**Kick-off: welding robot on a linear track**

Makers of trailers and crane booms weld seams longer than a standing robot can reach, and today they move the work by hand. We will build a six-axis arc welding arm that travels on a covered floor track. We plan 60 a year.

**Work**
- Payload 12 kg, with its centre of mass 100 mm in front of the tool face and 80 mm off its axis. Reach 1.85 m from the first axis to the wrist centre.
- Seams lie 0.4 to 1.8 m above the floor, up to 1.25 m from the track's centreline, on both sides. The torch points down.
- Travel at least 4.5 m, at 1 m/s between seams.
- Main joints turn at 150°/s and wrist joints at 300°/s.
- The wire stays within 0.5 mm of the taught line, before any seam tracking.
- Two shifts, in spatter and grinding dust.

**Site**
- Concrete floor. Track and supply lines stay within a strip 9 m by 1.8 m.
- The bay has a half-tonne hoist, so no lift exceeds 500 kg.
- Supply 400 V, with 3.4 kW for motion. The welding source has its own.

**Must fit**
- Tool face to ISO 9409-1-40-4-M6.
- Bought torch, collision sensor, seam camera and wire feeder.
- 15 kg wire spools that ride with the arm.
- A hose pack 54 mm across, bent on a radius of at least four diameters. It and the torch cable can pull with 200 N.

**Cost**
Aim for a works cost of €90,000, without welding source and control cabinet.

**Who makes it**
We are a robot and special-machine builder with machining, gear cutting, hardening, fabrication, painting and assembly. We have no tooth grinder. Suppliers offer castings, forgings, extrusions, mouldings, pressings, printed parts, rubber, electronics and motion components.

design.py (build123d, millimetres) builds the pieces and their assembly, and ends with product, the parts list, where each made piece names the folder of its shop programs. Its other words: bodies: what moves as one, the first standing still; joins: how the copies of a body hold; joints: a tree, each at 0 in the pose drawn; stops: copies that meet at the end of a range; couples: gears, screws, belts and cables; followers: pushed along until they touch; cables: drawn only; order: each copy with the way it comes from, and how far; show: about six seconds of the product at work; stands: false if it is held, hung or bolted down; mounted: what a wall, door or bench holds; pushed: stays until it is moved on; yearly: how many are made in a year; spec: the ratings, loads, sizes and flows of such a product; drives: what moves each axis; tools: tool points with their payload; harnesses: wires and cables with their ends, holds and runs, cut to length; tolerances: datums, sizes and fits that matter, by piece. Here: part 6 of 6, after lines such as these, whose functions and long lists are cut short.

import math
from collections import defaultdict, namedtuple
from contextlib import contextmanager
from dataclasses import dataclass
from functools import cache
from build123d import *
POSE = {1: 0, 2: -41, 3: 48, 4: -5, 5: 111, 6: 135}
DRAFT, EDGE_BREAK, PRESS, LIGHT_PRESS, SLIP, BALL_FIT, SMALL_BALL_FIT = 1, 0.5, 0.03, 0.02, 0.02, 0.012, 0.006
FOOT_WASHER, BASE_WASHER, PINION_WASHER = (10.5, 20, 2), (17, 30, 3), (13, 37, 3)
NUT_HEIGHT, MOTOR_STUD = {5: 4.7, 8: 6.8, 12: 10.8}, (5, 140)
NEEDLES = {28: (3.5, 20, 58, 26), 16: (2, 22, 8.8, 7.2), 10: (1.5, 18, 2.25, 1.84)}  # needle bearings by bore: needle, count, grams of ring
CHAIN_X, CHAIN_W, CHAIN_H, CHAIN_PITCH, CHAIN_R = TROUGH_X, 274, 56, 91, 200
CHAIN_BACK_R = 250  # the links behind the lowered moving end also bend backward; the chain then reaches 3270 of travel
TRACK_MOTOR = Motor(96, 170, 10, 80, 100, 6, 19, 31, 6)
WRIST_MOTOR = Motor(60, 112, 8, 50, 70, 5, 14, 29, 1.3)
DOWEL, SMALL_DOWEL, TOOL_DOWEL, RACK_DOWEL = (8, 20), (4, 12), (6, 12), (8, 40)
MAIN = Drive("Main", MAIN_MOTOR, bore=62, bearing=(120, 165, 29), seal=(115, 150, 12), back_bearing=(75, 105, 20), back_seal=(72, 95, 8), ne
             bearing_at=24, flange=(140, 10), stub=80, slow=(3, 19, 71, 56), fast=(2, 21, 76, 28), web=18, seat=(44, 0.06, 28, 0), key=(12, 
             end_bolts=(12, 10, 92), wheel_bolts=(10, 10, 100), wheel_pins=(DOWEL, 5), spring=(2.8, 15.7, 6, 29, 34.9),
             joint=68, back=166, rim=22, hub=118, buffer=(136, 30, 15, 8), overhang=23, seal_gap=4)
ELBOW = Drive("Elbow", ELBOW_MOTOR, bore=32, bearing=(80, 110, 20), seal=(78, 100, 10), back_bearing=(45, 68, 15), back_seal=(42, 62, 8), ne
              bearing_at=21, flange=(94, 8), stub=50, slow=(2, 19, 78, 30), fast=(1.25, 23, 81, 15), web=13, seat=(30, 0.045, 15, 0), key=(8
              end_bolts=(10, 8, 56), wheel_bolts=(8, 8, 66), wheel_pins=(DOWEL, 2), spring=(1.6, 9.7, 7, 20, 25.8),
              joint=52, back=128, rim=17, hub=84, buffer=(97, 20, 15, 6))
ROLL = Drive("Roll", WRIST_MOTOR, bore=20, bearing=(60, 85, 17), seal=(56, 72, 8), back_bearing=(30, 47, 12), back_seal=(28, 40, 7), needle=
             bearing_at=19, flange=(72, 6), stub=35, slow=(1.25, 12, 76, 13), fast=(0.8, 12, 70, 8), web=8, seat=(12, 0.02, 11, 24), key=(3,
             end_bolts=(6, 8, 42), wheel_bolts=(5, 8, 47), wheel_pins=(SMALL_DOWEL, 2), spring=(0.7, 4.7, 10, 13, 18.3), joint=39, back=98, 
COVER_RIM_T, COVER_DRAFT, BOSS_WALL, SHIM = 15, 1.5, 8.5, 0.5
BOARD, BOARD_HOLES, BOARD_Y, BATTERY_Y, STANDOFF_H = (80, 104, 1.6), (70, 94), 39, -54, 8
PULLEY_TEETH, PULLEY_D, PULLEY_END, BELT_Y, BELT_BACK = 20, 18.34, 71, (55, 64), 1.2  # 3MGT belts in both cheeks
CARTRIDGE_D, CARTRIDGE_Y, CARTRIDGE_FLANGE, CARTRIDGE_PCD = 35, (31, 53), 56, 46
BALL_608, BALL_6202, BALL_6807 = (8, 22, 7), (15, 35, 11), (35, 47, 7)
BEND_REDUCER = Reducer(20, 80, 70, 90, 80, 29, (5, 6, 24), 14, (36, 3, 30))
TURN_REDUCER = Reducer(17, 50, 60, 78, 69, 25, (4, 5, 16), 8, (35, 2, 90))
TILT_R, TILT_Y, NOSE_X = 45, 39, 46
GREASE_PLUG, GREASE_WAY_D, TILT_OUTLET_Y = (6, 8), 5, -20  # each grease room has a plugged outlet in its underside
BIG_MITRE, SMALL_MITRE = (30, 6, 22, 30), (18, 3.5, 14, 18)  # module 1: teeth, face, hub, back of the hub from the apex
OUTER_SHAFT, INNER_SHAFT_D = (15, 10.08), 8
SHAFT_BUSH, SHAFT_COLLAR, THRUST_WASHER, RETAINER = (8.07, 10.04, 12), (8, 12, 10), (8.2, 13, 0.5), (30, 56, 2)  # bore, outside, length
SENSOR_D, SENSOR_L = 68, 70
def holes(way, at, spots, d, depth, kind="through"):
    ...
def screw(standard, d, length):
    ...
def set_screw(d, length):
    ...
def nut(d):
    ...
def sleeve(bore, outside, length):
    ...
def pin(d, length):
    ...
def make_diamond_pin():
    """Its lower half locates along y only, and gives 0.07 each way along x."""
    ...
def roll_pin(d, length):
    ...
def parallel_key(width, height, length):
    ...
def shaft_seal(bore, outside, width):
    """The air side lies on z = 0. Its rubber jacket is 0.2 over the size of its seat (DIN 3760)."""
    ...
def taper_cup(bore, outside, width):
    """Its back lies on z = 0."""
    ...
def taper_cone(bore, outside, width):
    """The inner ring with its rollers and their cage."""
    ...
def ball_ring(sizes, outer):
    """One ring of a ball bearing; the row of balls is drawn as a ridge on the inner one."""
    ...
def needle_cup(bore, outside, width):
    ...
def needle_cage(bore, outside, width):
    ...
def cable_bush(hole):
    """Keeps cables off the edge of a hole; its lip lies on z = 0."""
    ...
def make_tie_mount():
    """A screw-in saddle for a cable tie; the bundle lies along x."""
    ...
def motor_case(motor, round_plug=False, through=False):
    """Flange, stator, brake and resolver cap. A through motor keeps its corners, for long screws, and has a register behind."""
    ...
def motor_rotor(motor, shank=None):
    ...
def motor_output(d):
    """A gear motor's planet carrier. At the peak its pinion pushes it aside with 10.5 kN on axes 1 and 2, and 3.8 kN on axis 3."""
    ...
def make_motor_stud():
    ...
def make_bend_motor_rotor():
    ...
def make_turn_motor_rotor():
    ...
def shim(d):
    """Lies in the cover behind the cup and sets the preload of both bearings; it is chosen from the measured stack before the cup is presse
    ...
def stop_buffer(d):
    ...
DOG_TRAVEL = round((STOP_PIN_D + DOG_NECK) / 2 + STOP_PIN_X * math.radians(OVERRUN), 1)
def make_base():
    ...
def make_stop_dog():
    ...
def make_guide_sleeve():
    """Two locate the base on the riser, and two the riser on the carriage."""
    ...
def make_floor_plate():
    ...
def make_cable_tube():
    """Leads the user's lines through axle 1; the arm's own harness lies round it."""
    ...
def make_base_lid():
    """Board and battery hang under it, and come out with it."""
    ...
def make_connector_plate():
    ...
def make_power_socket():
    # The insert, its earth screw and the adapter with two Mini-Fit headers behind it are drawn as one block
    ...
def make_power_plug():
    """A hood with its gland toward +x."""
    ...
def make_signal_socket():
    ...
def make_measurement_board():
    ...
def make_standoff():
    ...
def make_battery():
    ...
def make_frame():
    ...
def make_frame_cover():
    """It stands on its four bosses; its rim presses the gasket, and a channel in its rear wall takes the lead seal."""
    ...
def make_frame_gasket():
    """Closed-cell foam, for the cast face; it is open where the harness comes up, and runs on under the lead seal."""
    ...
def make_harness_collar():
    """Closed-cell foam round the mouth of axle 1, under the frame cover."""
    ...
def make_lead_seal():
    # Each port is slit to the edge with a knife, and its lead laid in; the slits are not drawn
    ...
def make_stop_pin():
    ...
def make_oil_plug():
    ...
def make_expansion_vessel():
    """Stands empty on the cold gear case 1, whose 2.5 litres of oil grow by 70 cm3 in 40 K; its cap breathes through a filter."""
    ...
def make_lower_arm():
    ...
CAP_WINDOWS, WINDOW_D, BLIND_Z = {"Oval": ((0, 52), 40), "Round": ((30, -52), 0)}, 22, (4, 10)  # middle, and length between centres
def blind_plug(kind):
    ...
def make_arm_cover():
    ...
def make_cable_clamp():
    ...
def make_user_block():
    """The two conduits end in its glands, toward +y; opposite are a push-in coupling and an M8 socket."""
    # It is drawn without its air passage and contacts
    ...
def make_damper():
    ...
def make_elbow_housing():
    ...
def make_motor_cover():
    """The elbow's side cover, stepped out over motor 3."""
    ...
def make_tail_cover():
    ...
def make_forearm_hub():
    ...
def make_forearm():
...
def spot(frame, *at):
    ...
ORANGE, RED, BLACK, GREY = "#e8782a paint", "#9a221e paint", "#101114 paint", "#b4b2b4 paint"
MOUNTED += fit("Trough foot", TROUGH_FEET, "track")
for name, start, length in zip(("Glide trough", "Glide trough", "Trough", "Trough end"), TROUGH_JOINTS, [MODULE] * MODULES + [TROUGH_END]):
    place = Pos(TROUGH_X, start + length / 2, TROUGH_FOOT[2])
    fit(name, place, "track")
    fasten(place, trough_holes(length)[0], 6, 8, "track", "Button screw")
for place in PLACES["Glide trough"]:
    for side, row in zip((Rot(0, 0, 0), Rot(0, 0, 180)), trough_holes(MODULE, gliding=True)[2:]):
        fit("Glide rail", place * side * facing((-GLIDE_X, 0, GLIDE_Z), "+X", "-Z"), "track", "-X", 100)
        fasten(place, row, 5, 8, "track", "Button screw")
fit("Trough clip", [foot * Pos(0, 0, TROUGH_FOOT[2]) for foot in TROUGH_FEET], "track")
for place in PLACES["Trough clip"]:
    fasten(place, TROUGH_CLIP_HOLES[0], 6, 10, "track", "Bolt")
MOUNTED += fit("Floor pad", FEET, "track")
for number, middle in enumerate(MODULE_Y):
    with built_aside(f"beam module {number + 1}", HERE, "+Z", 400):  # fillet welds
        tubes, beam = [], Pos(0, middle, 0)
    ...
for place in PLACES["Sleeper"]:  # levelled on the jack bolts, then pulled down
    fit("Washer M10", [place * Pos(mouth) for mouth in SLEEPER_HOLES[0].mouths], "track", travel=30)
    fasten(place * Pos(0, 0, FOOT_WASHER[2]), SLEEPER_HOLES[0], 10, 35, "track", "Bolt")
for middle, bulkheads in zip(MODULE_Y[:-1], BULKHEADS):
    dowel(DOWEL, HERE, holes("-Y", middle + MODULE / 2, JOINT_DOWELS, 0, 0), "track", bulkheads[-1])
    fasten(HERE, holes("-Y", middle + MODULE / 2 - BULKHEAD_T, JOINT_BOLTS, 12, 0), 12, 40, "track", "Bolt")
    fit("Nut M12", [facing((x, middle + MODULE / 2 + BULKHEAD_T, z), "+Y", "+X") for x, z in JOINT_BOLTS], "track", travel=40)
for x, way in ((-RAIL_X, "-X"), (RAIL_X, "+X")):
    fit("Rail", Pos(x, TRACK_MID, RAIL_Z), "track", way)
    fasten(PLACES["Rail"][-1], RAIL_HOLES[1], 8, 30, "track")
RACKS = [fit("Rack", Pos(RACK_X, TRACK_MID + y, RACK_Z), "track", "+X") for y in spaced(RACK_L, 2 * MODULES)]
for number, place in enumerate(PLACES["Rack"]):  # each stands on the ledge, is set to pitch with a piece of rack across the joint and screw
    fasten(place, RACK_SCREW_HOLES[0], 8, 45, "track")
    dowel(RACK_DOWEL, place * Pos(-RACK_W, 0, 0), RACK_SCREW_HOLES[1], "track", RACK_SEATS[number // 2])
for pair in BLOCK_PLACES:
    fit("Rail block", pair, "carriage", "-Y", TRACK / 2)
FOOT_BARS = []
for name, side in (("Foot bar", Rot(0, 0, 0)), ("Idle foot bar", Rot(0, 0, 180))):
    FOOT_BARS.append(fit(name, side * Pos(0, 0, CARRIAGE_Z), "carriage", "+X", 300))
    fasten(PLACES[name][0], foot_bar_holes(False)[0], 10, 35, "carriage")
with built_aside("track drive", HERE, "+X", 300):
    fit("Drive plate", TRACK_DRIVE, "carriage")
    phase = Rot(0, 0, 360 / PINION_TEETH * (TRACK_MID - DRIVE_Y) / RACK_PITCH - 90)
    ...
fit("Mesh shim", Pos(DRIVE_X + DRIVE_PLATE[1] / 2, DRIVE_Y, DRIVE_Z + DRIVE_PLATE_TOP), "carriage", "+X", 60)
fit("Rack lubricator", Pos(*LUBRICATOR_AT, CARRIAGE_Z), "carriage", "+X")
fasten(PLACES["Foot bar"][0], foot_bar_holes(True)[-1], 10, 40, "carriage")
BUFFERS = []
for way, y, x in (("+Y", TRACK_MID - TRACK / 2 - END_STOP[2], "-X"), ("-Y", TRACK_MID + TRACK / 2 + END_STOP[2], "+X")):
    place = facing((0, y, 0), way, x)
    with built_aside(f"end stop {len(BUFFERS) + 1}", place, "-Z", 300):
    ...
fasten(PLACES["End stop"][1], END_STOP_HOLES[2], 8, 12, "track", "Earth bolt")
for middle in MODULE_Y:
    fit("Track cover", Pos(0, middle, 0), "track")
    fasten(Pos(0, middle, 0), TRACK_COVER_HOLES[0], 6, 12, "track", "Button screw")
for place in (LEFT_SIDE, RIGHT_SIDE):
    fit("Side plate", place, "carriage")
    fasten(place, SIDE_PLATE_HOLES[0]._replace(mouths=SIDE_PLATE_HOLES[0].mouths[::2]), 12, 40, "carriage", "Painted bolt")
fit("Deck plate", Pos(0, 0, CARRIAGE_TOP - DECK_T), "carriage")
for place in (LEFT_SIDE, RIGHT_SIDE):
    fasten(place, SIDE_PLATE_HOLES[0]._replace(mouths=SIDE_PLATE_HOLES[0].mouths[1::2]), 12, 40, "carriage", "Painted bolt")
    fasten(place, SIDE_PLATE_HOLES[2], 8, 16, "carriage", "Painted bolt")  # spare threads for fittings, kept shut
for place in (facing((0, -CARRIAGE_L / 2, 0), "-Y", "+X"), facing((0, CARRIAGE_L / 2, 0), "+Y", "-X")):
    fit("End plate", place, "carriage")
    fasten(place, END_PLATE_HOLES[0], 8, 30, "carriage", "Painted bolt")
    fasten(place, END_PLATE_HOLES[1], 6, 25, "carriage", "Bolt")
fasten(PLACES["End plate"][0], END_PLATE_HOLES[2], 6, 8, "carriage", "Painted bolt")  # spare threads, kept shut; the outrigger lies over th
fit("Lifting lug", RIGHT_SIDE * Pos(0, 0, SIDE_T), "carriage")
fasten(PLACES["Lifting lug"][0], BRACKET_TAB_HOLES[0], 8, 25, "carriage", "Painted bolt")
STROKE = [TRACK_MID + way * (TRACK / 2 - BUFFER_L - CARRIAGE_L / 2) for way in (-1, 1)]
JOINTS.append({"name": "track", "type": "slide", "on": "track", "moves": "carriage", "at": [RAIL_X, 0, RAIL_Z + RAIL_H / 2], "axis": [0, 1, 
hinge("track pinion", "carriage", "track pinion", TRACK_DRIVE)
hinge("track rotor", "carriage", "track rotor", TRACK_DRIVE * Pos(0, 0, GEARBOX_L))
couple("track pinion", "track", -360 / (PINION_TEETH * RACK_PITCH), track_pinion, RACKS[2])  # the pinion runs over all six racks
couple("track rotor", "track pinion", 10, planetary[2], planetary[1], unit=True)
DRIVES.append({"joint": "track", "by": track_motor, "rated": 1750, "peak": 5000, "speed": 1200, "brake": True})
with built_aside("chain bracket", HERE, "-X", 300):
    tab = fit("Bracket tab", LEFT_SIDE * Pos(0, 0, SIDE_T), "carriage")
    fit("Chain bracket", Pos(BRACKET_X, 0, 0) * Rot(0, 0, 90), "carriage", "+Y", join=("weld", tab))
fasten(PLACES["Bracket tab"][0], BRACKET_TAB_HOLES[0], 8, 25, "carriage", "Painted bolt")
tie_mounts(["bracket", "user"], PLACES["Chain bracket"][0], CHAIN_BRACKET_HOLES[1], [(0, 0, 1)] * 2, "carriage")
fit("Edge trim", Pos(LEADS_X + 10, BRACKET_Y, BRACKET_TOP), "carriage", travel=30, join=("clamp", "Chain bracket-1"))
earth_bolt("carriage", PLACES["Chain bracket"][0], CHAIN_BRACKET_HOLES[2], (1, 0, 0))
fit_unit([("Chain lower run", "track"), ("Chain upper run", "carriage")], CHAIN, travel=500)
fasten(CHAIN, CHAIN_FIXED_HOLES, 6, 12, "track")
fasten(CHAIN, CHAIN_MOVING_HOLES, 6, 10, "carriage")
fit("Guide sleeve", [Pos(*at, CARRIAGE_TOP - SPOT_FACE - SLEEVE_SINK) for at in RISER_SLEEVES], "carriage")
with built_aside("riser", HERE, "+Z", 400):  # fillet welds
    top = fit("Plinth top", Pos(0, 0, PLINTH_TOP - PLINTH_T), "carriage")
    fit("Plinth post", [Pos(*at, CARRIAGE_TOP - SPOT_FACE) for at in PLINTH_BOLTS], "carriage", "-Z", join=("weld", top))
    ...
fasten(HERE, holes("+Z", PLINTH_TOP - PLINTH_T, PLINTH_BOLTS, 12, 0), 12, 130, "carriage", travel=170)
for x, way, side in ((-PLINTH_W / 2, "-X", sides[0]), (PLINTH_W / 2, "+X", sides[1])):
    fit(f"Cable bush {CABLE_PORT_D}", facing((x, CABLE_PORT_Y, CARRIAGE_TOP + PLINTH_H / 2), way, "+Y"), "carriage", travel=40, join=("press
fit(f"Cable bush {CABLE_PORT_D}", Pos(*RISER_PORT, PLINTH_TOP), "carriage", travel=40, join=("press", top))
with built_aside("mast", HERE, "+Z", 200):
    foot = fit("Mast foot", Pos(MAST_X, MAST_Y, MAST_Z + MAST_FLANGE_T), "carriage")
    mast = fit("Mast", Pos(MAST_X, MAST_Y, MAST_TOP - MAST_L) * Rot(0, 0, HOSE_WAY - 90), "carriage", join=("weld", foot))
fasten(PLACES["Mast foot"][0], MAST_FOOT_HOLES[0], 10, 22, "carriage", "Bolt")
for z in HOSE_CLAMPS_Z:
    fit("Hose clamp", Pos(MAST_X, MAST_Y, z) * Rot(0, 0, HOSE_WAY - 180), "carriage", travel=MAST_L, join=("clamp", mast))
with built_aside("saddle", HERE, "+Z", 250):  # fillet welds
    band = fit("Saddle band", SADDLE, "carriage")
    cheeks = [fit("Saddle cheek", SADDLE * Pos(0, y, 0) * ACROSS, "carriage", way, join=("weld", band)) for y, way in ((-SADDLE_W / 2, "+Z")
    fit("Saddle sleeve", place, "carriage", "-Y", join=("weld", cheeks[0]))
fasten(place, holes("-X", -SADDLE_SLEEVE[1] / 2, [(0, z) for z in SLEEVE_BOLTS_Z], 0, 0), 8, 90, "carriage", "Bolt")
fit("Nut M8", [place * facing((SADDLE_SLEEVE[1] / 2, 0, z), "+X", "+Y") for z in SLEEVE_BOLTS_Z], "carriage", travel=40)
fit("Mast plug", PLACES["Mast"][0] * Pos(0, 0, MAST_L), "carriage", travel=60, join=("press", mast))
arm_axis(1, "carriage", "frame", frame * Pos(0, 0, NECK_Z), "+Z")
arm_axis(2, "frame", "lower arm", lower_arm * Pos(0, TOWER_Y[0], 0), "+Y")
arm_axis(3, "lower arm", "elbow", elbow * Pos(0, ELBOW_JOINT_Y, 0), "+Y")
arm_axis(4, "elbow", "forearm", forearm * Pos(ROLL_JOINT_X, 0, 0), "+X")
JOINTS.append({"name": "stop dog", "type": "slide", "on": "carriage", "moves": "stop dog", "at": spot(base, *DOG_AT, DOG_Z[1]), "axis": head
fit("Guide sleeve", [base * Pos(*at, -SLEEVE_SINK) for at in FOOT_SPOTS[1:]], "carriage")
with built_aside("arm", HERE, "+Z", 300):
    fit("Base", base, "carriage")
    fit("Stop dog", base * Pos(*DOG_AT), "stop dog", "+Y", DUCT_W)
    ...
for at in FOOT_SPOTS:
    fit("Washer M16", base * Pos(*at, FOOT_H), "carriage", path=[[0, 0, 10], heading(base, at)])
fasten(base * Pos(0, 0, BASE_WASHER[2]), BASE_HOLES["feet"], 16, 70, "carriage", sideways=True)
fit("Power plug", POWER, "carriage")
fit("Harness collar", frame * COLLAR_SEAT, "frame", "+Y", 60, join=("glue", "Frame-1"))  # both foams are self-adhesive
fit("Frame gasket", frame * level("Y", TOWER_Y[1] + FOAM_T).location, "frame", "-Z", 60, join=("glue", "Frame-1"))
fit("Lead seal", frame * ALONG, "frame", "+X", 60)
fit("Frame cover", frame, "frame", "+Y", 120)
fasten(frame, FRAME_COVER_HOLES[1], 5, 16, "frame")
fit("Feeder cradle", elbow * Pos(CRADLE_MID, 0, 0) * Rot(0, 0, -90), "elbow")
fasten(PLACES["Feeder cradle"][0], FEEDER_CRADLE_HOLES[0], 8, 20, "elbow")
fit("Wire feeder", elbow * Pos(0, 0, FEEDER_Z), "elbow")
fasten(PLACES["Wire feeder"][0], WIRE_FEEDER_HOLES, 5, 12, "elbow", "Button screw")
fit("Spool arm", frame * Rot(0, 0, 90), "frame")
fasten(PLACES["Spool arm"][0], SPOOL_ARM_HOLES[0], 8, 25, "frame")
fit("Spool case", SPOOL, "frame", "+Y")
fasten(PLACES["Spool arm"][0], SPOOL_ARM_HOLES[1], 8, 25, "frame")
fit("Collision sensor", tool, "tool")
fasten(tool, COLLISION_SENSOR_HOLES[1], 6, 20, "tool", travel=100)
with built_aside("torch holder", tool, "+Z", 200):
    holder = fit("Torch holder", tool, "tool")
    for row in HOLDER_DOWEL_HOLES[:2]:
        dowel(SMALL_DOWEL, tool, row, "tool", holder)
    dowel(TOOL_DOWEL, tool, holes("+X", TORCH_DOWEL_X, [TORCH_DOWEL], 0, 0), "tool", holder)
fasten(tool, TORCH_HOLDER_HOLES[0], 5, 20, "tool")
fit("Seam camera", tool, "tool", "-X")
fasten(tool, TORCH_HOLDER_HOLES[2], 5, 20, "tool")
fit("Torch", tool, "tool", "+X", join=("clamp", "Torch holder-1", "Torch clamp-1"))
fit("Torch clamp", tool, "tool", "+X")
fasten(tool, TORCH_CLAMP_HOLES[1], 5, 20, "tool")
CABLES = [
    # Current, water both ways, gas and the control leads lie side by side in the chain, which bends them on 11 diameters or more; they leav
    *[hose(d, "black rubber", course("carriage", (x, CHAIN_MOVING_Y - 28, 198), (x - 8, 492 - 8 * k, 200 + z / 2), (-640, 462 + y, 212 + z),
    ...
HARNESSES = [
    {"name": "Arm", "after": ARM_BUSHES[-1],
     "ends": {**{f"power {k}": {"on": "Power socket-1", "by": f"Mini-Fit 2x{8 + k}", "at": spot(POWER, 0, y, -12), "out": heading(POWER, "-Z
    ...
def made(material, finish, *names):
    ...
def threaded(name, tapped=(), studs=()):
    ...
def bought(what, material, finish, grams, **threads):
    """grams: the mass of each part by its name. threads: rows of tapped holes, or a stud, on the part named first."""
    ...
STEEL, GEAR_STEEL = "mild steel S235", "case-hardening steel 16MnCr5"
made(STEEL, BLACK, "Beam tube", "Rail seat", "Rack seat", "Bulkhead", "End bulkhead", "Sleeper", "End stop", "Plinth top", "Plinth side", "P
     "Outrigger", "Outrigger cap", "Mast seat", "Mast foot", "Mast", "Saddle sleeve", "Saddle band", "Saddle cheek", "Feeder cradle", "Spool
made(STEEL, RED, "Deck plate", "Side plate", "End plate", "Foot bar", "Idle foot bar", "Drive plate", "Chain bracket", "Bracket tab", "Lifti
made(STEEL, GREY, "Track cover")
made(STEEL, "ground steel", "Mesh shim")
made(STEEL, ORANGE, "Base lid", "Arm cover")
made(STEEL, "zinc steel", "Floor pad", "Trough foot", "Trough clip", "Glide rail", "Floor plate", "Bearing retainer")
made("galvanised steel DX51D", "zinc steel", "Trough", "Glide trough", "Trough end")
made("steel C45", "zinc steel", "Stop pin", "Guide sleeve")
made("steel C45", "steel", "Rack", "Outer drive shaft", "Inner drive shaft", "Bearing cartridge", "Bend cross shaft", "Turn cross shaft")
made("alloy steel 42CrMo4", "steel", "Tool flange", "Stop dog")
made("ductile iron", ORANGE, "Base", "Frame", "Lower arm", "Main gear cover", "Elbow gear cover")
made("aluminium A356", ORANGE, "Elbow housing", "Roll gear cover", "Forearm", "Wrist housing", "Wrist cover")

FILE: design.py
made("aluminium 6061-T6", ORANGE, "Forearm hub", "Tilt body")
made("aluminium 6061-T6", "aluminium", "Torch holder", "Torch clamp", "Shaft steady")
made("PA12", ORANGE, "Frame cover", "Shoulder cap", "Elbow cap", "Motor cover", "Tail cover", "Cable clamp")
made("PA12", "white plastic", "Cable tube")
made("rubber NBR", "black rubber", "Lead seal", *[f"{name} gasket" for name in ("Lid", "Connector", "Floor", "Shoulder", "Elbow", "Arm", "Motor", "Tail")])
made("foam", "black rubber", "Frame gasket", "Harness collar")
made(GEAR_STEEL, "steel", "Track pinion")
made("FR4", "green", "Measurement board")
for d, codes, bearing_g, back_g, seal_g in ((MAIN, ("32924, static 305 kN", "32915, static 125 kN"), 1800, 520, (150, 60)), (ELBOW, ("32916, static 125 kN", "32909, static 50 kN"), 560, 190, (60, 25)),
                                                    (ROLL, ("32912, static 84 kN", "32906, static 25 kN"), 300, 72, (30, 8))):
    made("alloy steel 42CrMo4", "steel", f"{d.name} axle")
    made("phosphor bronze", "bronze", f"{d.name} thrust button")
    made("spring steel", "steel", f"{d.name} preload spring")
    made(GEAR_STEEL, "steel", *[f"{d.name} {name}" for name in ("output wheel", "pinion shaft") + ("intermediate wheel", "motor pinion") * (d is not MAIN)])
    for name, code, mass in (("bearing", codes[0], bearing_g), ("back bearing", codes[1], back_g)):
        bought(f"taper roller bearing {code}", "bearing steel", "ground steel", {f"{d.name} {name} cup": round(0.35 * mass), f"{d.name} {name} cone": round(0.65 * mass)})
    for name, sizes, mass in (("seal", d.seal, seal_g[0]), ("back seal", d.back_seal, seal_g[1])):
        bought("rotary shaft seal {} x {} x {}, type A, nbr".format(*sizes), "rubber", "black rubber", {f"{d.name} {name}": mass})
    kind = "NKS 28 with a machined ring, dynamic 29 kN, static 37 kN" if d is MAIN else "in a drawn cup, open ends"
    bought("needle roller bearing {}, {} x {} x {}".format(kind, *d.needle), "bearing steel", "bright steel", dict(zip((f"{d.name} needle cup", f"{d.name} needles"), NEEDLES[d.needle[0]][2:])))
    bought("parallel key DIN 6885 A {} x {} x {}".format(*d.key), "steel", "bright steel", {f"{d.name} key": round(math.prod(d.key[:3]) / 142, 1)})
    bought(f"shim ring {d.seal[1]} x {d.bearing[1]}, thickness chosen at assembly", "steel", "bright steel", {f"{d.name} shim": round((d.bearing[1] ** 2 - d.seal[1] ** 2) * SHIM / 162, 1)})
# The ground teeth are drawn as thin as the shop's own; the play in the order sets their true thickness
for name, teeth, seat, mass in (("Main intermediate wheel", MAIN.fast[2], f"bore {MAIN.seat[0]} with keyway", 3570), ("Main motor pinion", MAIN.fast[1], f"shank {MAIN.shank[0]} with cross hole", 530)):
    bought(f"hardened spur gear to drawing, ground teeth, module {MAIN.fast[0]}, {teeth} teeth, {seat}, 0.05 mm of play in the pair", "hardened steel", "steel", {name: mass})
for d, finish, radial, masses in ((MAIN, ORANGE, 14, (13000, 3200, 1800)), (ELBOW, BLACK, 5, (4400, 1000, 600)), (ROLL, BLACK, 0, (1200, 400))):
    stage = f"a planetary stage {d.motor.stage[0]} to 1{' with 3 arcmin of play at most' * (d is MAIN)} on taper roller bearings for {radial} kN at the pinion, " * bool(d.motor.nose)
    bought(f"AC servo motor, {d.motor.size} mm flange, {d.motor.torque} N m, with {stage}shaft bored {d.shank[0]} for a plug-in pinion, shaft seal, resolver and 24 V holding brake {d.motor.torque * 1.3:.0f} N m",
           "aluminium", finish, {f"{d.name} {name}": mass for name, mass in zip(("motor", "motor rotor", "motor output"), masses)})
for d, mass in ((MAIN, 28), (ELBOW, 13)):
    bought("polyurethane stop buffer {1} x {2} with stud M{3}".format(*d.buffer), "polyurethane on steel", "black rubber", {f"{d.name} stop buffer": mass}, studs=[(d.buffer[3], 10)])
bought("hollow-shaft AC servo motor, 60 mm flange, 1.3 N m, with resolver and 24 V holding brake 2 N m", "aluminium", BLACK, {"Bend motor": 1300, "Bend motor rotor": 400})
bought("blind-bore AC servo motor, 60 mm flange, 1.3 N m, with resolver and 24 V holding brake 2 N m", "aluminium", BLACK, {"Turn motor": 1200, "Turn motor rotor": 400})
bought("sealed AC servo motor, 96 mm flange, 6 N m, with multi-turn absolute encoder and 24 V holding brake 8 N m", "aluminium", BLACK, {"Track motor": 4300, "Track motor rotor": 1400})
bought("planetary gearbox, size 115, 10 to 1, 190 N m", "steel", "grey steel", {"Track gearbox case": 4200, "Track gearbox output": 2000, "Track gearbox input": 500}, tapped=GEARBOX_THREADS)
threaded("Track gearbox output", [SHAFT_END_THREAD])
for name, unit, torque, mass in (("Bend", BEND_REDUCER, 34, 700), ("Turn", TURN_REDUCER, 16, 520)):
    bought(f"strain wave reducer unit {unit.size}, {unit.ratio} to 1, {torque} N m, with input shaft and crossed roller output bearing", "steel", "grey steel",
           {f"{name} reducer output": round(0.35 * mass), f"{name} reducer case": round(0.5 * mass), f"{name} wave generator": round(0.15 * mass)}, tapped=[reducer_threads(unit)])
for code, mass in ((608, 12), (6202, 45), (6807, 30)):
    bought(f"sealed deep groove ball bearing {code}-2RS, clearance C3", "bearing steel", "ground steel", {f"Bearing {code} outer ring": round(0.55 * mass), f"Bearing {code} inner ring": round(0.45 * mass)})
for name, teeth, bore, mass in (("Large mitre gear", 30, "11, cross pin", 45), ("Large mitre driver", 30, "15 with flat", 35), ("Small mitre gear", 18, "8, cross pin", 9), ("Small mitre driver", 18, "8 with flat", 9)):
    bought(f"hardened mitre gear, module 1, {teeth} teeth, bore {bore}", "hardened steel", "steel", {name: mass})
bought("parallel key DIN 6885 A {} x {} x {}".format(*TRACK_KEY), "steel", "bright steel", {"Track key": 16})
bought("threaded rod DIN 976 M{} x {}, class 8.8".format(*MOTOR_STUD), "steel", "zinc steel", {"Motor stud": 18}, studs=[MOTOR_STUD])
bought("wrapped bush 8 x 10 x 12, PTFE lined", "bronze", "bronze", {"Shaft bush": 2.4})
bought("bronze thrust washer {} x {} x {}".format(*THRUST_WASHER), "bronze", "bronze", {"Thrust washer": 0.3})
bought("ground steel ring IR {} x {} x {}".format(*SHAFT_COLLAR), "bearing steel", "ground steel", {"Shaft collar": 5})
bought("wide washer DIN 9021 {} x {} x {}".format(*PINION_WASHER), "steel", "zinc steel", {"Pinion washer": 22})
bought("profile rail and carriage 35, flanged, 6000 long, 49.5 kN", "bearing steel", "ground steel", {"Rail block": 1560, "Rail": 37800}, tapped=[RAIL_BLOCK_THREADS])
bought("hydraulic buffer, size 45, stroke 50, 680 J, with rear flange", "steel", "blackened steel", {"Buffer": 1500})  # its rod is drawn out, in one with the body
bought("stop damper 62 x 44 x 18, polyurethane on a steel plate", "polyurethane on steel", "black rubber", {"Damper": 110})
bought(f"closed energy chain {CHAIN_W} x {CHAIN_H}, R {CHAIN_R}, the last 12 links with a reverse bend of R {CHAIN_BACK_R} for a lowered moving end, ready harnessed with motor, signal and welding lines", "PA6-GF30", "#1a1a1e plastic", {"Chain lower run": 14900, "Chain upper run": 25900})
bought("magnetic screw plug M12 with seal", "steel", "blackened steel", {"Oil plug": 12}, studs=[(12, 10)])
bought("oil expansion vessel 120 cm3 with breather filter, M12 with seal", "aluminium", "aluminium", {"Expansion vessel": 110}, studs=[(12, 10)])
bought("set screw ISO 4026 M10 x 8", "steel", "blackened steel", {"Set screw M10x8, thread sealant": 3}, studs=[(10, 8)])
bought("set screw ISO 4026 M{} x {}".format(*GREASE_PLUG), "steel", "blackened steel", {"Set screw M6x8, thread sealant": 1.1}, studs=[GREASE_PLUG])
for hole, mass in ((MAIN.bore, 7), (ELBOW.bore, 4)):
    bought(f"ribbed push-in cable bush for a hole of {hole}", "PA6", "black plastic", {f"Cable bush {hole}": mass})
bought("clip-on edge trim with a steel core, for 6 mm plate", "PVC", "black plastic", {"Edge trim": 14})
bought("diamond locating pin {} x {}".format(*DOWEL), "hardened steel", "ground steel", {"Diamond pin": 6})
bought("screw-in cable tie mount M5", "PA6", "black plastic", {"Tie mount": 2}, studs=[(5, 7)])
bought("hexagon standoff M3 x 8, male and female", "brass", "brass", {"Standoff": 1.5}, tapped=[holes("+Z", STANDOFF_H, [(0, 0)], 3, STANDOFF_H - 1)], studs=[(3, 4)])
bought("lithium backup battery 7.2 V 3.6 Ah, primary cells with protection, in a holder", "ABS", "blue plastic", {"Battery": 70})
bought("heavy-duty connector 16 B, 32 poles and earth, 16 A, 500 V: bulkhead housing with locking lever, and hood with side gland", "aluminium", "grey paint", {"Power socket": 200, "Power plug": 300})
bought("bulkhead block with two conduit glands, a 4 mm push-in coupling and an M8 socket", "aluminium", ORANGE, {"User block": 130})
bought("M23 flange socket, 12 poles", "brass", "nickel", {"Signal socket": 45})
bought("round tube plug for 70 x 4", "LDPE", "black plastic", {"Mast plug": 20})
bought("double pipe clamp 70 and 54", "steel", "#303236 paint", {"Hose clamp": 380})
bought("torch collision sensor, insulated, for ISO 9409-1-40-4-M6", "aluminium", "grey steel", {"Collision sensor": 700}, tapped=[holes("+Z", SENSOR_L, HOLDER_SCREWS, 5, 12)])
bought("water-cooled MIG robot torch, 22 degree neck, 500 A", "brass", "#6a625a paint", {"Torch": 1100})
bought("laser seam tracking camera with spatter shield", "aluminium", "#24262c paint", {"Seam camera": 600}, tapped=[holes("+X", 46, CAMERA_SCREWS, 5, 10)])
bought("robot wire feeder, four rolls, with motor, encoder and gas valve", "aluminium", "#2a2c30 paint", {"Wire feeder": 7000})
bought("wire spool case with hub, brake and a 15 kg spool", "PP", "#0c0c10 plastic", {"Spool case": 17000}, tapped=[holes("-Y", 0, SPOOL_SCREWS, 8, 17)])
for kind, mass in (("Oval", 9), ("Round", 3)):
    bought(f"{kind.lower()} rubber blind plug, {WINDOW_D} wide", "rubber", "black rubber", {f"{kind} blind plug": mass})
bought("grease nipple M6, DIN 71412 A, straight", "steel", "zinc steel", {"Grease nipple": 3.1}, studs=[(GREASE_NIPPLE_D, GREASE_NIPPLE_DEEP)])
bought("toothed belt 243-3MGT-9, glass cord, 1.2 N m on 20 teeth at 5000 rpm", "rubber", "black rubber", {"Wrist belt": 6})
bought("flanged toothed pulley 3MGT, 20 teeth, 9 mm belt, bore 8, cross pin", "steel", "steel", {"Wrist pulley": 22})
bought("eccentric belt idler 18 x 11 on sealed ball bearings", "steel", "bright steel", {"Idler eccentric": 9, "Idler roller": 11})
bought("single-point lubricator, 60 cm3, with holder and brush", "PA6", "grey plastic", {"Rack lubricator": 190}, tapped=[LUBRICATOR_THREAD])
PIECES.update({name: {"bought": name.replace("Nut", "ISO4032").replace("Washer", "ISO7089").replace("Dowel", "ISO2338")} for name in PLACES if name.startswith(("Nut ", "Washer ", "Dowel "))})
for size, mass in (("6x40", 5.5), ("4x24", 1.5), ("2.5x20", 0.5), ("2.5x14", 0.3), ("2x14", 0.2)):
    bought(f"spring pin DIN 1481 {size}", "spring steel", "blackened steel", {f"Roll pin {size}": mass})


def copies(name, piece):
    return [place * piece for place in PLACES[name]]


if __name__ == "__main__":
    assembly = Compound(children=[
        *copies("Trough foot", make_trough_foot()),  # Trough foot
        *copies("Glide trough", make_glide_trough()),  # Glide trough
        *copies("Button screw M6x8", screw("ISO7380", 6, 8)),  # Button screw M6x8
        *copies("Trough", make_trough()),  # Trough
        *copies("Trough end", make_trough_end()),  # Trough end
        *copies("Glide rail", make_glide_rail()),  # Glide rail
        *copies("Button screw M5x8, thread lock", screw("ISO7380", 5, 8)),  # Button screw M5x8, thread lock
        *copies("Trough clip", make_trough_clip()),  # Trough clip
        *copies("Bolt M6x10", screw("ISO4017", 6, 10)),  # Bolt M6x10
        *copies("Floor pad", make_floor_pad()),  # Floor pad
        *copies("Sleeper", make_sleeper()),  # Sleeper
        *copies("Beam tube", make_beam_tube()),  # Beam tube
        *copies("Rail seat", make_rail_seat()),  # Rail seat
        *copies("Rack seat", make_rack_seat()),  # Rack seat
        *copies("Bulkhead", make_bulkhead()),  # Bulkhead
        *copies("End bulkhead", make_end_bulkhead()),  # End bulkhead
        *copies("Bolt M20x50", screw("ISO4017", 20, 50)),  # Bolt M20x50
        *copies("Washer M10", sleeve(*FOOT_WASHER)),  # Washer M10
        *copies("Bolt M10x35", screw("ISO4017", 10, 35)),  # Bolt M10x35
        *copies("Dowel 8x20", pin(*DOWEL)),  # Dowel 8x20
        *copies("Bolt M12x40", screw("ISO4017", 12, 40)),  # Bolt M12x40
        *copies("Nut M12", nut(12)),  # Nut M12
        *copies("Rail", make_rail()),  # Rail
        *copies("Cap screw M8x30", screw("ISO4762", 8, 30)),  # Cap screw M8x30
        *copies("Rack", make_rack()),  # Rack
        *copies("Cap screw M8x45", screw("ISO4762", 8, 45)),  # Cap screw M8x45
        *copies("Dowel 8x40", pin(*RACK_DOWEL)),  # Dowel 8x40
        *copies("Rail block", make_rail_block()),  # Rail block
        *copies("Foot bar", make_foot_bar()),  # Foot bar
        *copies("Cap screw M10x35", screw("ISO4762", 10, 35)),  # Cap screw M10x35
        *copies("Idle foot bar", make_idle_foot_bar()),  # Idle foot bar
        *copies("Drive plate", make_drive_plate()),  # Drive plate
        *copies("Track gearbox case", make_track_gearbox_case()),  # Track gearbox case
        *copies("Track gearbox output", make_track_gearbox_output()),  # Track gearbox output
        *copies("Track gearbox input", make_track_gearbox_input()),  # Track gearbox input
        *copies("Track key", parallel_key(*TRACK_KEY)),  # Track key
        *copies("Track pinion", make_track_pinion()),  # Track pinion
        *copies("Pinion washer", sleeve(*PINION_WASHER)),  # Pinion washer
        *copies("Bolt M12x25, thread lock", screw("ISO4017", 12, 25)),  # Bolt M12x25, thread lock
        *copies("Track motor", motor_case(TRACK_MOTOR, round_plug=True)),  # Track motor
        *copies("Track motor rotor", motor_rotor(TRACK_MOTOR)),  # Track motor rotor
        *copies("Cap screw M6x20", screw("ISO4762", 6, 20)),  # Cap screw M6x20
        *copies("Mesh shim", make_mesh_shim()),  # Mesh shim
        *copies("Rack lubricator", make_rack_lubricator()),  # Rack lubricator
        *copies("Cap screw M10x40", screw("ISO4762", 10, 40)),  # Cap screw M10x40
        *copies("End stop", make_end_stop()),  # End stop
        *copies("Buffer", make_buffer()),  # Buffer
        *copies("Bolt M12x50", screw("ISO4017", 12, 50)),  # Bolt M12x50
        *copies("Earth bolt M8x12", screw("ISO4017", 8, 12)),  # Earth bolt M8x12
        *copies("Track cover", make_track_cover()),  # Track cover
        *copies("Button screw M6x12", screw("ISO7380", 6, 12)),  # Button screw M6x12
        *copies("Side plate", make_side_plate()),  # Side plate
        *copies("Painted bolt M12x40", screw("ISO4017", 12, 40)),  # Painted bolt M12x40
        *copies("Deck plate", make_deck_plate()),  # Deck plate
        *copies("Painted bolt M8x16", screw("ISO4017", 8, 16)),  # Painted bolt M8x16
        *copies("End plate", make_end_plate()),  # End plate
        *copies("Painted bolt M8x30", screw("ISO4017", 8, 30)),  # Painted bolt M8x30
        *copies("Bolt M6x25", screw("ISO4017", 6, 25)),  # Bolt M6x25
        *copies("Painted bolt M6x8", screw("ISO4017", 6, 8)),  # Painted bolt M6x8
        *copies("Lifting lug", make_lifting_lug()),  # Lifting lug
        *copies("Painted bolt M8x25", screw("ISO4017", 8, 25)),  # Painted bolt M8x25
        *copies("Bracket tab", make_bracket_tab()),  # Bracket tab
        *copies("Chain bracket", make_chain_bracket()),  # Chain bracket
        *copies("Tie mount", make_tie_mount()),  # Tie mount
        *copies("Edge trim", make_edge_trim()),  # Edge trim
        *copies("Earth bolt M5x6", screw("ISO4017", 5, 6)),  # Earth bolt M5x6
        *copies("Chain lower run", make_chain_lower_run()),  # Chain lower run
        *copies("Chain upper run", make_chain_upper_run()),  # Chain upper run
        *copies("Cap screw M6x12", screw("ISO4762", 6, 12)),  # Cap screw M6x12
        *copies("Cap screw M6x10", screw("ISO4762", 6, 10)),  # Cap screw M6x10
        *copies("Guide sleeve", make_guide_sleeve()),  # Guide sleeve
        *copies("Plinth top", make_plinth_top()),  # Plinth top
        *copies("Plinth post", make_plinth_post()),  # Plinth post
        *copies("Plinth end", make_plinth_end()),  # Plinth end
        *copies("Plinth side", make_plinth_side()),  # Plinth side
        *copies("Riser column", make_riser_column()),  # Riser column
        *copies("Riser disc", make_riser_disc()),  # Riser disc
        *copies("Outrigger", make_outrigger()),  # Outrigger
        *copies("Outrigger cap", make_outrigger_cap()),  # Outrigger cap
        *copies("Mast seat", make_mast_seat()),  # Mast seat
        *copies("Cap screw M12x130", screw("ISO4762", 12, 130)),  # Cap screw M12x130
        *copies("Cable bush 62", cable_bush(MAIN.bore)),  # Cable bush 62
        *copies("Mast foot", make_mast_foot()),  # Mast foot
        *copies("Mast", make_mast()),  # Mast
        *copies("Bolt M10x22", screw("ISO4017", 10, 22)),  # Bolt M10x22
        *copies("Hose clamp", make_hose_clamp()),  # Hose clamp
        *copies("Saddle band", make_saddle_band()),  # Saddle band
        *copies("Saddle cheek", make_saddle_cheek()),  # Saddle cheek
        *copies("Saddle sleeve", make_saddle_sleeve()),  # Saddle sleeve
        *copies("Bolt M8x90, thread lock", screw("ISO4017", 8, 90)),  # Bolt M8x90, thread lock
        *copies("Nut M8", nut(8)),  # Nut M8
        *copies("Mast plug", make_mast_plug()),  # Mast plug
        *copies("Base", make_base()),  # Base
        *copies("Stop dog", make_stop_dog()),  # Stop dog
        *copies("Cap screw M12x16, thread lock", screw("ISO4762", 12, 16)),  # Cap screw M12x16, thread lock
        *copies("Connector plate", make_connector_plate()),  # Connector plate
        *copies("Connector gasket", make_connector_gasket()),  # Connector gasket
        *copies("Power socket", make_power_socket()),  # Power socket
        *copies("Cap screw M4x8", screw("ISO4762", 4, 8)),  # Cap screw M4x8
        *copies("Signal socket", make_signal_socket()),  # Signal socket
        *copies("Cap screw M3x6", screw("ISO4762", 3, 6)),  # Cap screw M3x6
        *copies("Button screw M5x12, thread lock", screw("ISO7380", 5, 12)),  # Button screw M5x12, thread lock
        *copies("Frame", make_frame()),  # Frame
        *copies("Main back seal", shaft_seal(*MAIN.back_seal)),  # Main back seal
        *copies("Main needle cup", needle_cup(*MAIN.needle)),  # Main needle cup
        *copies("Main needles", needle_cage(*MAIN.needle)),  # Main needles
        *copies("Main pinion shaft", make_main_pinion_shaft()),  # Main pinion shaft
        *copies("Main key", parallel_key(*MAIN.key[:3])),  # Main key
        *copies("Main intermediate wheel", make_main_intermediate_wheel()),  # Main intermediate wheel
        *copies("Main preload spring", make_main_preload_spring()),  # Main preload spring
        *copies("Main thrust button", make_main_thrust_button()),  # Main thrust button
        *copies("Main axle", make_main_axle()),  # Main axle
        *copies("Main output wheel", make_main_output_wheel()),  # Main output wheel
        *copies("Cap screw M10x30, thread lock", screw("ISO4762", 10, 30)),  # Cap screw M10x30, thread lock
        *copies("Main bearing cone", taper_cone(*MAIN.bearing)),  # Main bearing cone
        *copies("Main bearing cup", taper_cup(*MAIN.bearing)),  # Main bearing cup
        *copies("Main back bearing cone", taper_cone(*MAIN.back_bearing)),  # Main back bearing cone
        *copies("Main back bearing cup", taper_cup(*MAIN.back_bearing)),  # Main back bearing cup
        *copies("Diamond pin", make_diamond_pin()),  # Diamond pin
        *copies("Main gear cover", make_main_gear_cover()),  # Main gear cover
        *copies("Main seal", shaft_seal(*MAIN.seal)),  # Main seal
        *copies("Main shim", shim(MAIN)),  # Main shim
        *copies("Oil plug", make_oil_plug()),  # Oil plug
        *copies("Expansion vessel", make_expansion_vessel()),  # Expansion vessel
        *copies("Cap screw M6x25", screw("ISO4762", 6, 25)),  # Cap screw M6x25
        *copies("Main motor", motor_case(MAIN.motor, round_plug=True)),  # Main motor
        *copies("Main motor rotor", motor_rotor(MAIN.motor)),  # Main motor rotor
        *copies("Main motor output", motor_output(MAIN)),  # Main motor output
        *copies("Main motor pinion", make_main_motor_pinion()),  # Main motor pinion
        *copies("Roll pin 4x24", roll_pin(4, 24)),  # Roll pin 4x24
        *copies("Cap screw M8x25, thread lock", screw("ISO4762", 8, 25)),  # Cap screw M8x25, thread lock
        *copies("Main stop buffer", stop_buffer(MAIN)),  # Main stop buffer
        *copies("Stop pin", make_stop_pin()),  # Stop pin
        *copies("Cap screw M16x50", screw("ISO4762", 16, 50)),  # Cap screw M16x50
        *copies("Cap screw M12x40", screw("ISO4762", 12, 40)),  # Cap screw M12x40
        *copies("Lower arm", make_lower_arm()),  # Lower arm
        *copies("Set screw M10x8, thread sealant", set_screw(10, 8)),  # Set screw M10x8, thread sealant
        *copies("Cap screw M12x35", screw("ISO4762", 12, 35)),  # Cap screw M12x35
        *copies("Elbow housing", make_elbow_housing()),  # Elbow housing
        *copies("Roll back seal", shaft_seal(*ROLL.back_seal)),  # Roll back seal
        *copies("Roll needle cup", needle_cup(*ROLL.needle)),  # Roll needle cup
        *copies("Roll needles", needle_cage(*ROLL.needle)),  # Roll needles

        *copies("Roll pinion shaft", make_roll_pinion_shaft()),  # Roll pinion shaft
        *copies("Roll key", parallel_key(*ROLL.key[:3])),  # Roll key
        *copies("Roll intermediate wheel", make_roll_intermediate_wheel()),  # Roll intermediate wheel
        *copies("Roll preload spring", make_roll_preload_spring()),  # Roll preload spring
        *copies("Roll thrust button", make_roll_thrust_button()),  # Roll thrust button
        *copies("Roll axle", make_roll_axle()),  # Roll axle
        *copies("Roll output wheel", make_roll_output_wheel()),  # Roll output wheel
        *copies("Dowel 4x12", pin(*SMALL_DOWEL)),  # Dowel 4x12
        *copies("Cap screw M5x16, thread lock", screw("ISO4762", 5, 16)),  # Cap screw M5x16, thread lock
        *copies("Roll bearing cone", taper_cone(*ROLL.bearing)),  # Roll bearing cone
        *copies("Roll bearing cup", taper_cup(*ROLL.bearing)),  # Roll bearing cup
        *copies("Roll back bearing cone", taper_cone(*ROLL.back_bearing)),  # Roll back bearing cone
        *copies("Roll back bearing cup", taper_cup(*ROLL.back_bearing)),  # Roll back bearing cup
        *copies("Roll gear cover", make_roll_gear_cover()),  # Roll gear cover
        *copies("Roll seal", shaft_seal(*ROLL.seal)),  # Roll seal
        *copies("Roll shim", shim(ROLL)),  # Roll shim
        *copies("Roll motor", motor_case(ROLL.motor)),  # Roll motor
        *copies("Roll motor rotor", motor_rotor(ROLL.motor, ROLL.shank)),  # Roll motor rotor
        *copies("Roll motor pinion", make_roll_motor_pinion()),  # Roll motor pinion
        *copies("Roll pin 2x14", roll_pin(2, 14)),  # Roll pin 2x14
        *copies("Elbow back seal", shaft_seal(*ELBOW.back_seal)),  # Elbow back seal
        *copies("Elbow needle cup", needle_cup(*ELBOW.needle)),  # Elbow needle cup
        *copies("Elbow needles", needle_cage(*ELBOW.needle)),  # Elbow needles
        *copies("Elbow pinion shaft", make_elbow_pinion_shaft()),  # Elbow pinion shaft
        *copies("Elbow key", parallel_key(*ELBOW.key[:3])),  # Elbow key
        *copies("Elbow intermediate wheel", make_elbow_intermediate_wheel()),  # Elbow intermediate wheel
        *copies("Elbow preload spring", make_elbow_preload_spring()),  # Elbow preload spring
        *copies("Elbow thrust button", make_elbow_thrust_button()),  # Elbow thrust button
        *copies("Elbow axle", make_elbow_axle()),  # Elbow axle
        *copies("Elbow output wheel", make_elbow_output_wheel()),  # Elbow output wheel
        *copies("Elbow bearing cone", taper_cone(*ELBOW.bearing)),  # Elbow bearing cone
        *copies("Elbow bearing cup", taper_cup(*ELBOW.bearing)),  # Elbow bearing cup
        *copies("Elbow back bearing cone", taper_cone(*ELBOW.back_bearing)),  # Elbow back bearing cone
        *copies("Elbow back bearing cup", taper_cup(*ELBOW.back_bearing)),  # Elbow back bearing cup
        *copies("Cable bush 32", cable_bush(ELBOW.bore)),  # Cable bush 32
        *copies("Elbow gear cover", make_elbow_gear_cover()),  # Elbow gear cover
        *copies("Elbow seal", shaft_seal(*ELBOW.seal)),  # Elbow seal
        *copies("Elbow shim", shim(ELBOW)),  # Elbow shim
        *copies("Elbow stop buffer", stop_buffer(ELBOW)),  # Elbow stop buffer
        *copies("Elbow motor", motor_case(ELBOW.motor)),  # Elbow motor
        *copies("Elbow motor rotor", motor_rotor(ELBOW.motor)),  # Elbow motor rotor
        *copies("Elbow motor output", motor_output(ELBOW)),  # Elbow motor output
        *copies("Elbow motor pinion", make_elbow_motor_pinion()),  # Elbow motor pinion
        *copies("Roll pin 6x40", roll_pin(6, 40)),  # Roll pin 6x40
        *copies("Forearm", make_forearm()),  # Forearm
        *copies("Forearm hub", make_forearm_hub()),  # Forearm hub
        *copies("Cap screw M6x22", screw("ISO4762", 6, 22)),  # Cap screw M6x22
        *copies("Wrist housing", make_wrist_housing()),  # Wrist housing
        *copies("Outer drive shaft", make_outer_drive_shaft()),  # Outer drive shaft
        *copies("Bearing 6202 outer ring", ball_ring(BALL_6202, True)),  # Bearing 6202 outer ring
        *copies("Bearing 6202 inner ring", ball_ring(BALL_6202, False)),  # Bearing 6202 inner ring
        *copies("Large mitre driver", mitre_gear(BIG_MITRE, OUTER_SHAFT[0] + BALL_FIT - PRESS, False)),  # Large mitre driver
        *copies("Shaft bush", sleeve(*SHAFT_BUSH)),  # Shaft bush
        *copies("Inner drive shaft", make_inner_drive_shaft()),  # Inner drive shaft
        *copies("Thrust washer", sleeve(*THRUST_WASHER)),  # Thrust washer
        *copies("Small mitre driver", mitre_gear(SMALL_MITRE, INNER_SHAFT_D, False)),  # Small mitre driver
        *copies("Shaft collar", sleeve(*SHAFT_COLLAR)),  # Shaft collar
        *copies("Bearing retainer", make_bearing_retainer()),  # Bearing retainer
        *copies("Cap screw M4x10, thread lock", screw("ISO4762", 4, 10)),  # Cap screw M4x10, thread lock
        *copies("Shaft steady", make_shaft_steady()),  # Shaft steady
        *copies("Tilt body", make_tilt_body()),  # Tilt body
        *copies("Bearing 6807 outer ring", ball_ring(BALL_6807, True)),  # Bearing 6807 outer ring
        *copies("Bearing 6807 inner ring", ball_ring(BALL_6807, False)),  # Bearing 6807 inner ring
        *copies("Bend reducer case", reducer_case(BEND_REDUCER)),  # Bend reducer case
        *copies("Bend reducer output", reducer_output(BEND_REDUCER)),  # Bend reducer output
        *copies("Bend wave generator", wave_generator(BEND_REDUCER, PULLEY_END - CARTRIDGE_Y[1], PULLEY_PIN_Y - CARTRIDGE_Y[1])),  # Bend wave generator
        *copies("Cap screw M4x12, thread lock", screw("ISO4762", 4, 12)),  # Cap screw M4x12, thread lock
        *copies("Turn reducer case", reducer_case(TURN_REDUCER)),  # Turn reducer case
        *copies("Turn reducer output", reducer_output(TURN_REDUCER)),  # Turn reducer output
        *copies("Turn wave generator", wave_generator(TURN_REDUCER, NOSE_X - 8, NOSE_X - SMALL_MITRE[3] + 4)),  # Turn wave generator
        *copies("Small mitre gear", mitre_gear(SMALL_MITRE, 8, True)),  # Small mitre gear
        *copies("Roll pin 2.5x14", roll_pin(2.5, 14)),  # Roll pin 2.5x14
        *copies("Bearing cartridge", make_bearing_cartridge()),  # Bearing cartridge
        *copies("Bearing 608 outer ring", ball_ring(BALL_608, True)),  # Bearing 608 outer ring
        *copies("Bearing 608 inner ring", ball_ring(BALL_608, False)),  # Bearing 608 inner ring
        *copies("Bend cross shaft", make_bend_cross_shaft()),  # Bend cross shaft
        *copies("Large mitre gear", mitre_gear(BIG_MITRE, 11, True)),  # Large mitre gear
        *copies("Roll pin 2.5x20", roll_pin(2.5, 20)),  # Roll pin 2.5x20
        *copies("Wrist pulley", make_wrist_pulley()),  # Wrist pulley
        *copies("Turn cross shaft", make_turn_cross_shaft()),  # Turn cross shaft
        *copies("Wrist belt", make_wrist_belt()),  # Wrist belt
        *copies("Idler eccentric", make_idler_eccentric()),  # Idler eccentric
        *copies("Idler roller", make_idler_roller()),  # Idler roller
        *copies("Button screw M5x25, thread lock", screw("ISO7380", 5, 25)),  # Button screw M5x25, thread lock
        *copies("Grease nipple", make_grease_nipple_nipple()),  # Grease nipple
        *copies("Set screw M6x8, thread sealant", set_screw(*GREASE_PLUG)),  # Set screw M6x8, thread sealant
        *copies("Wrist cover", make_wrist_cover()),  # Wrist cover
        *copies("Tool flange", make_tool_flange()),  # Tool flange
        *copies("Bend motor", motor_case(WRIST_MOTOR, through=True)),  # Bend motor
        *copies("Bend motor rotor", make_bend_motor_rotor()),  # Bend motor rotor
        *copies("Turn motor", motor_case(WRIST_MOTOR)),  # Turn motor
        *copies("Turn motor rotor", make_turn_motor_rotor()),  # Turn motor rotor
        *copies("Motor stud", make_motor_stud()),  # Motor stud
        *copies("Nut M5", nut(5)),  # Nut M5
        *copies("Floor plate", make_floor_plate()),  # Floor plate
        *copies("Floor gasket", make_floor_gasket()),  # Floor gasket
        *copies("Cable tube", make_cable_tube()),  # Cable tube
        *copies("Base lid", make_base_lid()),  # Base lid
        *copies("Lid gasket", make_lid_gasket()),  # Lid gasket
        *copies("Standoff", make_standoff()),  # Standoff
        *copies("Measurement board", make_measurement_board()),  # Measurement board
        *copies("Battery", make_battery()),  # Battery
        *copies("Shoulder cap", make_shoulder_cap()),  # Shoulder cap
        *copies("Shoulder gasket", make_shoulder_gasket()),  # Shoulder gasket
        *copies("Cap screw M5x12", screw("ISO4762", 5, 12)),  # Cap screw M5x12
        *copies("Elbow cap", make_elbow_cap()),  # Elbow cap
        *copies("Elbow gasket", make_elbow_gasket()),  # Elbow gasket
        *copies("Arm cover", make_arm_cover()),  # Arm cover
        *copies("Arm gasket", make_arm_gasket()),  # Arm gasket
        *copies("Motor cover", make_motor_cover()),  # Motor cover
        *copies("Motor gasket", make_motor_gasket()),  # Motor gasket
        *copies("Tail cover", make_tail_cover()),  # Tail cover
        *copies("Tail gasket", make_tail_gasket()),  # Tail gasket
        *copies("Oval blind plug", blind_plug("Oval")),  # Oval blind plug
        *copies("Round blind plug", blind_plug("Round")),  # Round blind plug
        *copies("User block", make_user_block()),  # User block
        *copies("Cap screw M5x25", screw("ISO4762", 5, 25)),  # Cap screw M5x25
        *copies("Cable clamp", make_cable_clamp()),  # Cable clamp
        *copies("Damper", make_damper()),  # Damper
        *copies("Cap screw M6x16", screw("ISO4762", 6, 16)),  # Cap screw M6x16
        *copies("Washer M16", sleeve(*BASE_WASHER)),  # Washer M16
        *copies("Cap screw M16x70", screw("ISO4762", 16, 70)),  # Cap screw M16x70
        *copies("Power plug", make_power_plug()),  # Power plug
        *copies("Harness collar", make_harness_collar()),  # Harness collar
        *copies("Frame gasket", make_frame_gasket()),  # Frame gasket
        *copies("Lead seal", make_lead_seal()),  # Lead seal
        *copies("Frame cover", make_frame_cover()),  # Frame cover
        *copies("Feeder cradle", make_feeder_cradle()),  # Feeder cradle
        *copies("Cap screw M8x20, thread lock", screw("ISO4762", 8, 20)),  # Cap screw M8x20, thread lock
        *copies("Wire feeder", make_wire_feeder()),  # Wire feeder
        *copies("Spool arm", make_spool_arm()),  # Spool arm
        *copies("Spool case", make_spool_case()),  # Spool case
        *copies("Dowel 6x12", pin(*TOOL_DOWEL)),  # Dowel 6x12
        *copies("Collision sensor", make_collision_sensor()),  # Collision sensor
        *copies("Torch holder", make_torch_holder()),  # Torch holder
        *copies("Cap screw M5x20", screw("ISO4762", 5, 20)),  # Cap screw M5x20
        *copies("Seam camera", make_seam_camera()),  # Seam camera
        *copies("Torch", make_torch()),  # Torch
        *copies("Torch clamp", make_torch_clamp()),  # Torch clamp
    ])

product = {
    "name": "Six-axis arc welding robot arm on a floor track",
    "yearly": 60,
    "pieces": PIECES,
    "bodies": BODIES,
    "joins": JOINS,
    # Each hardened wheel is screwed to its axle, and its ground holes guide the reamer into the softer axle; the two then stay a pair. Each rack is reamed with its seat.
    "tolerances": {"together": [*[[f"{d.name} axle", f"{d.name} output wheel"] for d in (MAIN, ELBOW, ROLL)], ["Rack", "Rack seat"]],
                   "Bearing cartridge": {"features": [{"at": [0, 0, z], "size": [-SMALL_BALL_FIT, 0.007]} for z in (CARTRIDGE_Y[0] + 3, CARTRIDGE_Y[1] - 3)]}},
    "joints": JOINTS,
    # The controller holds the arm's axes to their ranges. Two degrees beyond them the stop pin of axis 1 has pushed its dog home, and the lower arm's lugs meet the buffers of axes 2 and 3.
    "stops": [{"joint": "track", "at": STROKE[0], "between": [FOOT_BARS[0], BUFFERS[0][0]]}, {"joint": "track", "at": STROKE[1], "between": [FOOT_BARS[0], BUFFERS[1][1]]},
              *[{"joint": "stop dog", "at": way * DOG_TRAVEL, "between": ["Stop dog-1", screw]} for way, screw in zip((-1, 1), DOG_SCREWS)]],
    "followers": [{"joint": "stop dog", "between": ["Stop dog-1", "Stop pin-1"], "pushed": True}],
    "couples": COUPLES,
    "drives": DRIVES,
    "tools": [{"on": "Tool flange-1", "at": spot(LINK["tool"], 0, 0, 0), "payload_kg": 12}],
    # Drivers, fuses, contactors, brake release and the stop button belong to the controller's cabinet, which is left out. The stop button cuts all drivers and brakes.
    # Motors 1 to 6: a driver each, three phases up to 400 V; 7, 7, 3, 1.2, 1.2 and 1.2 A, twice that for a second; by chain, "Carriage", power socket (18 phases, 6 brakes, 2 returns) and "Arm".
    # Brakes 1 to 6: a 24 V output each, 0.8 A, shut without current; by the same way. Earth: to each motor, the lower arm, the connector plate, the chain bracket and one end stop.
    # Resolvers 1 to 6: excited and read by the measurement board, by "Arm". The board: 24 V, 0.3 A and the bus by "Carriage" and "Bus"; 7.2 V from the battery for its turn counters.
    # Track motor: its own driver, 4 A, with brake and encoder, by the hybrid cable of "Carriage". Feeder and torch: from the welding source, by the hose pack.
    # Collision sensor: a 24 V contact in the stop circuit, by "Collision", torch cable and hose pack. Seam camera: to its own unit in the cabinet, by its lead and the hose pack.
    "cables": CABLES,
    "harnesses": HARNESSES,
    "order": ORDER[0],
    "show": [
        {"move": {"axis 1": 90, "axis 2": 70, "axis 3": -35, "axis 4": 10, "axis 5": -55, "axis 6": -40}, "seconds": 1.5},
        {"move": {"track": -1800}, "seconds": 3, "steady": True},
        {"move": {"axis 1": 65, "axis 2": 85, "axis 3": -58, "axis 4": 55, "axis 5": -45, "axis 6": -200}, "seconds": 1.2},
        {"move": {"axis 1": -92, "axis 2": 70, "axis 3": -35, "axis 4": 10, "axis 5": -55, "axis 6": -40}, "seconds": 1.5},
        {"move": {"track": 0}, "seconds": 2.5, "steady": True},
        {"move": {f"axis {n}": 0 for n in POSE}, "seconds": 1.3},
    ],
    "stands": False,
    "mounted": MOUNTED,
    "spec": {"grams": 1680000, "volts": 400, "watts": 3400, "mates": [["Tool flange-1", "PCD 40"]]},
}
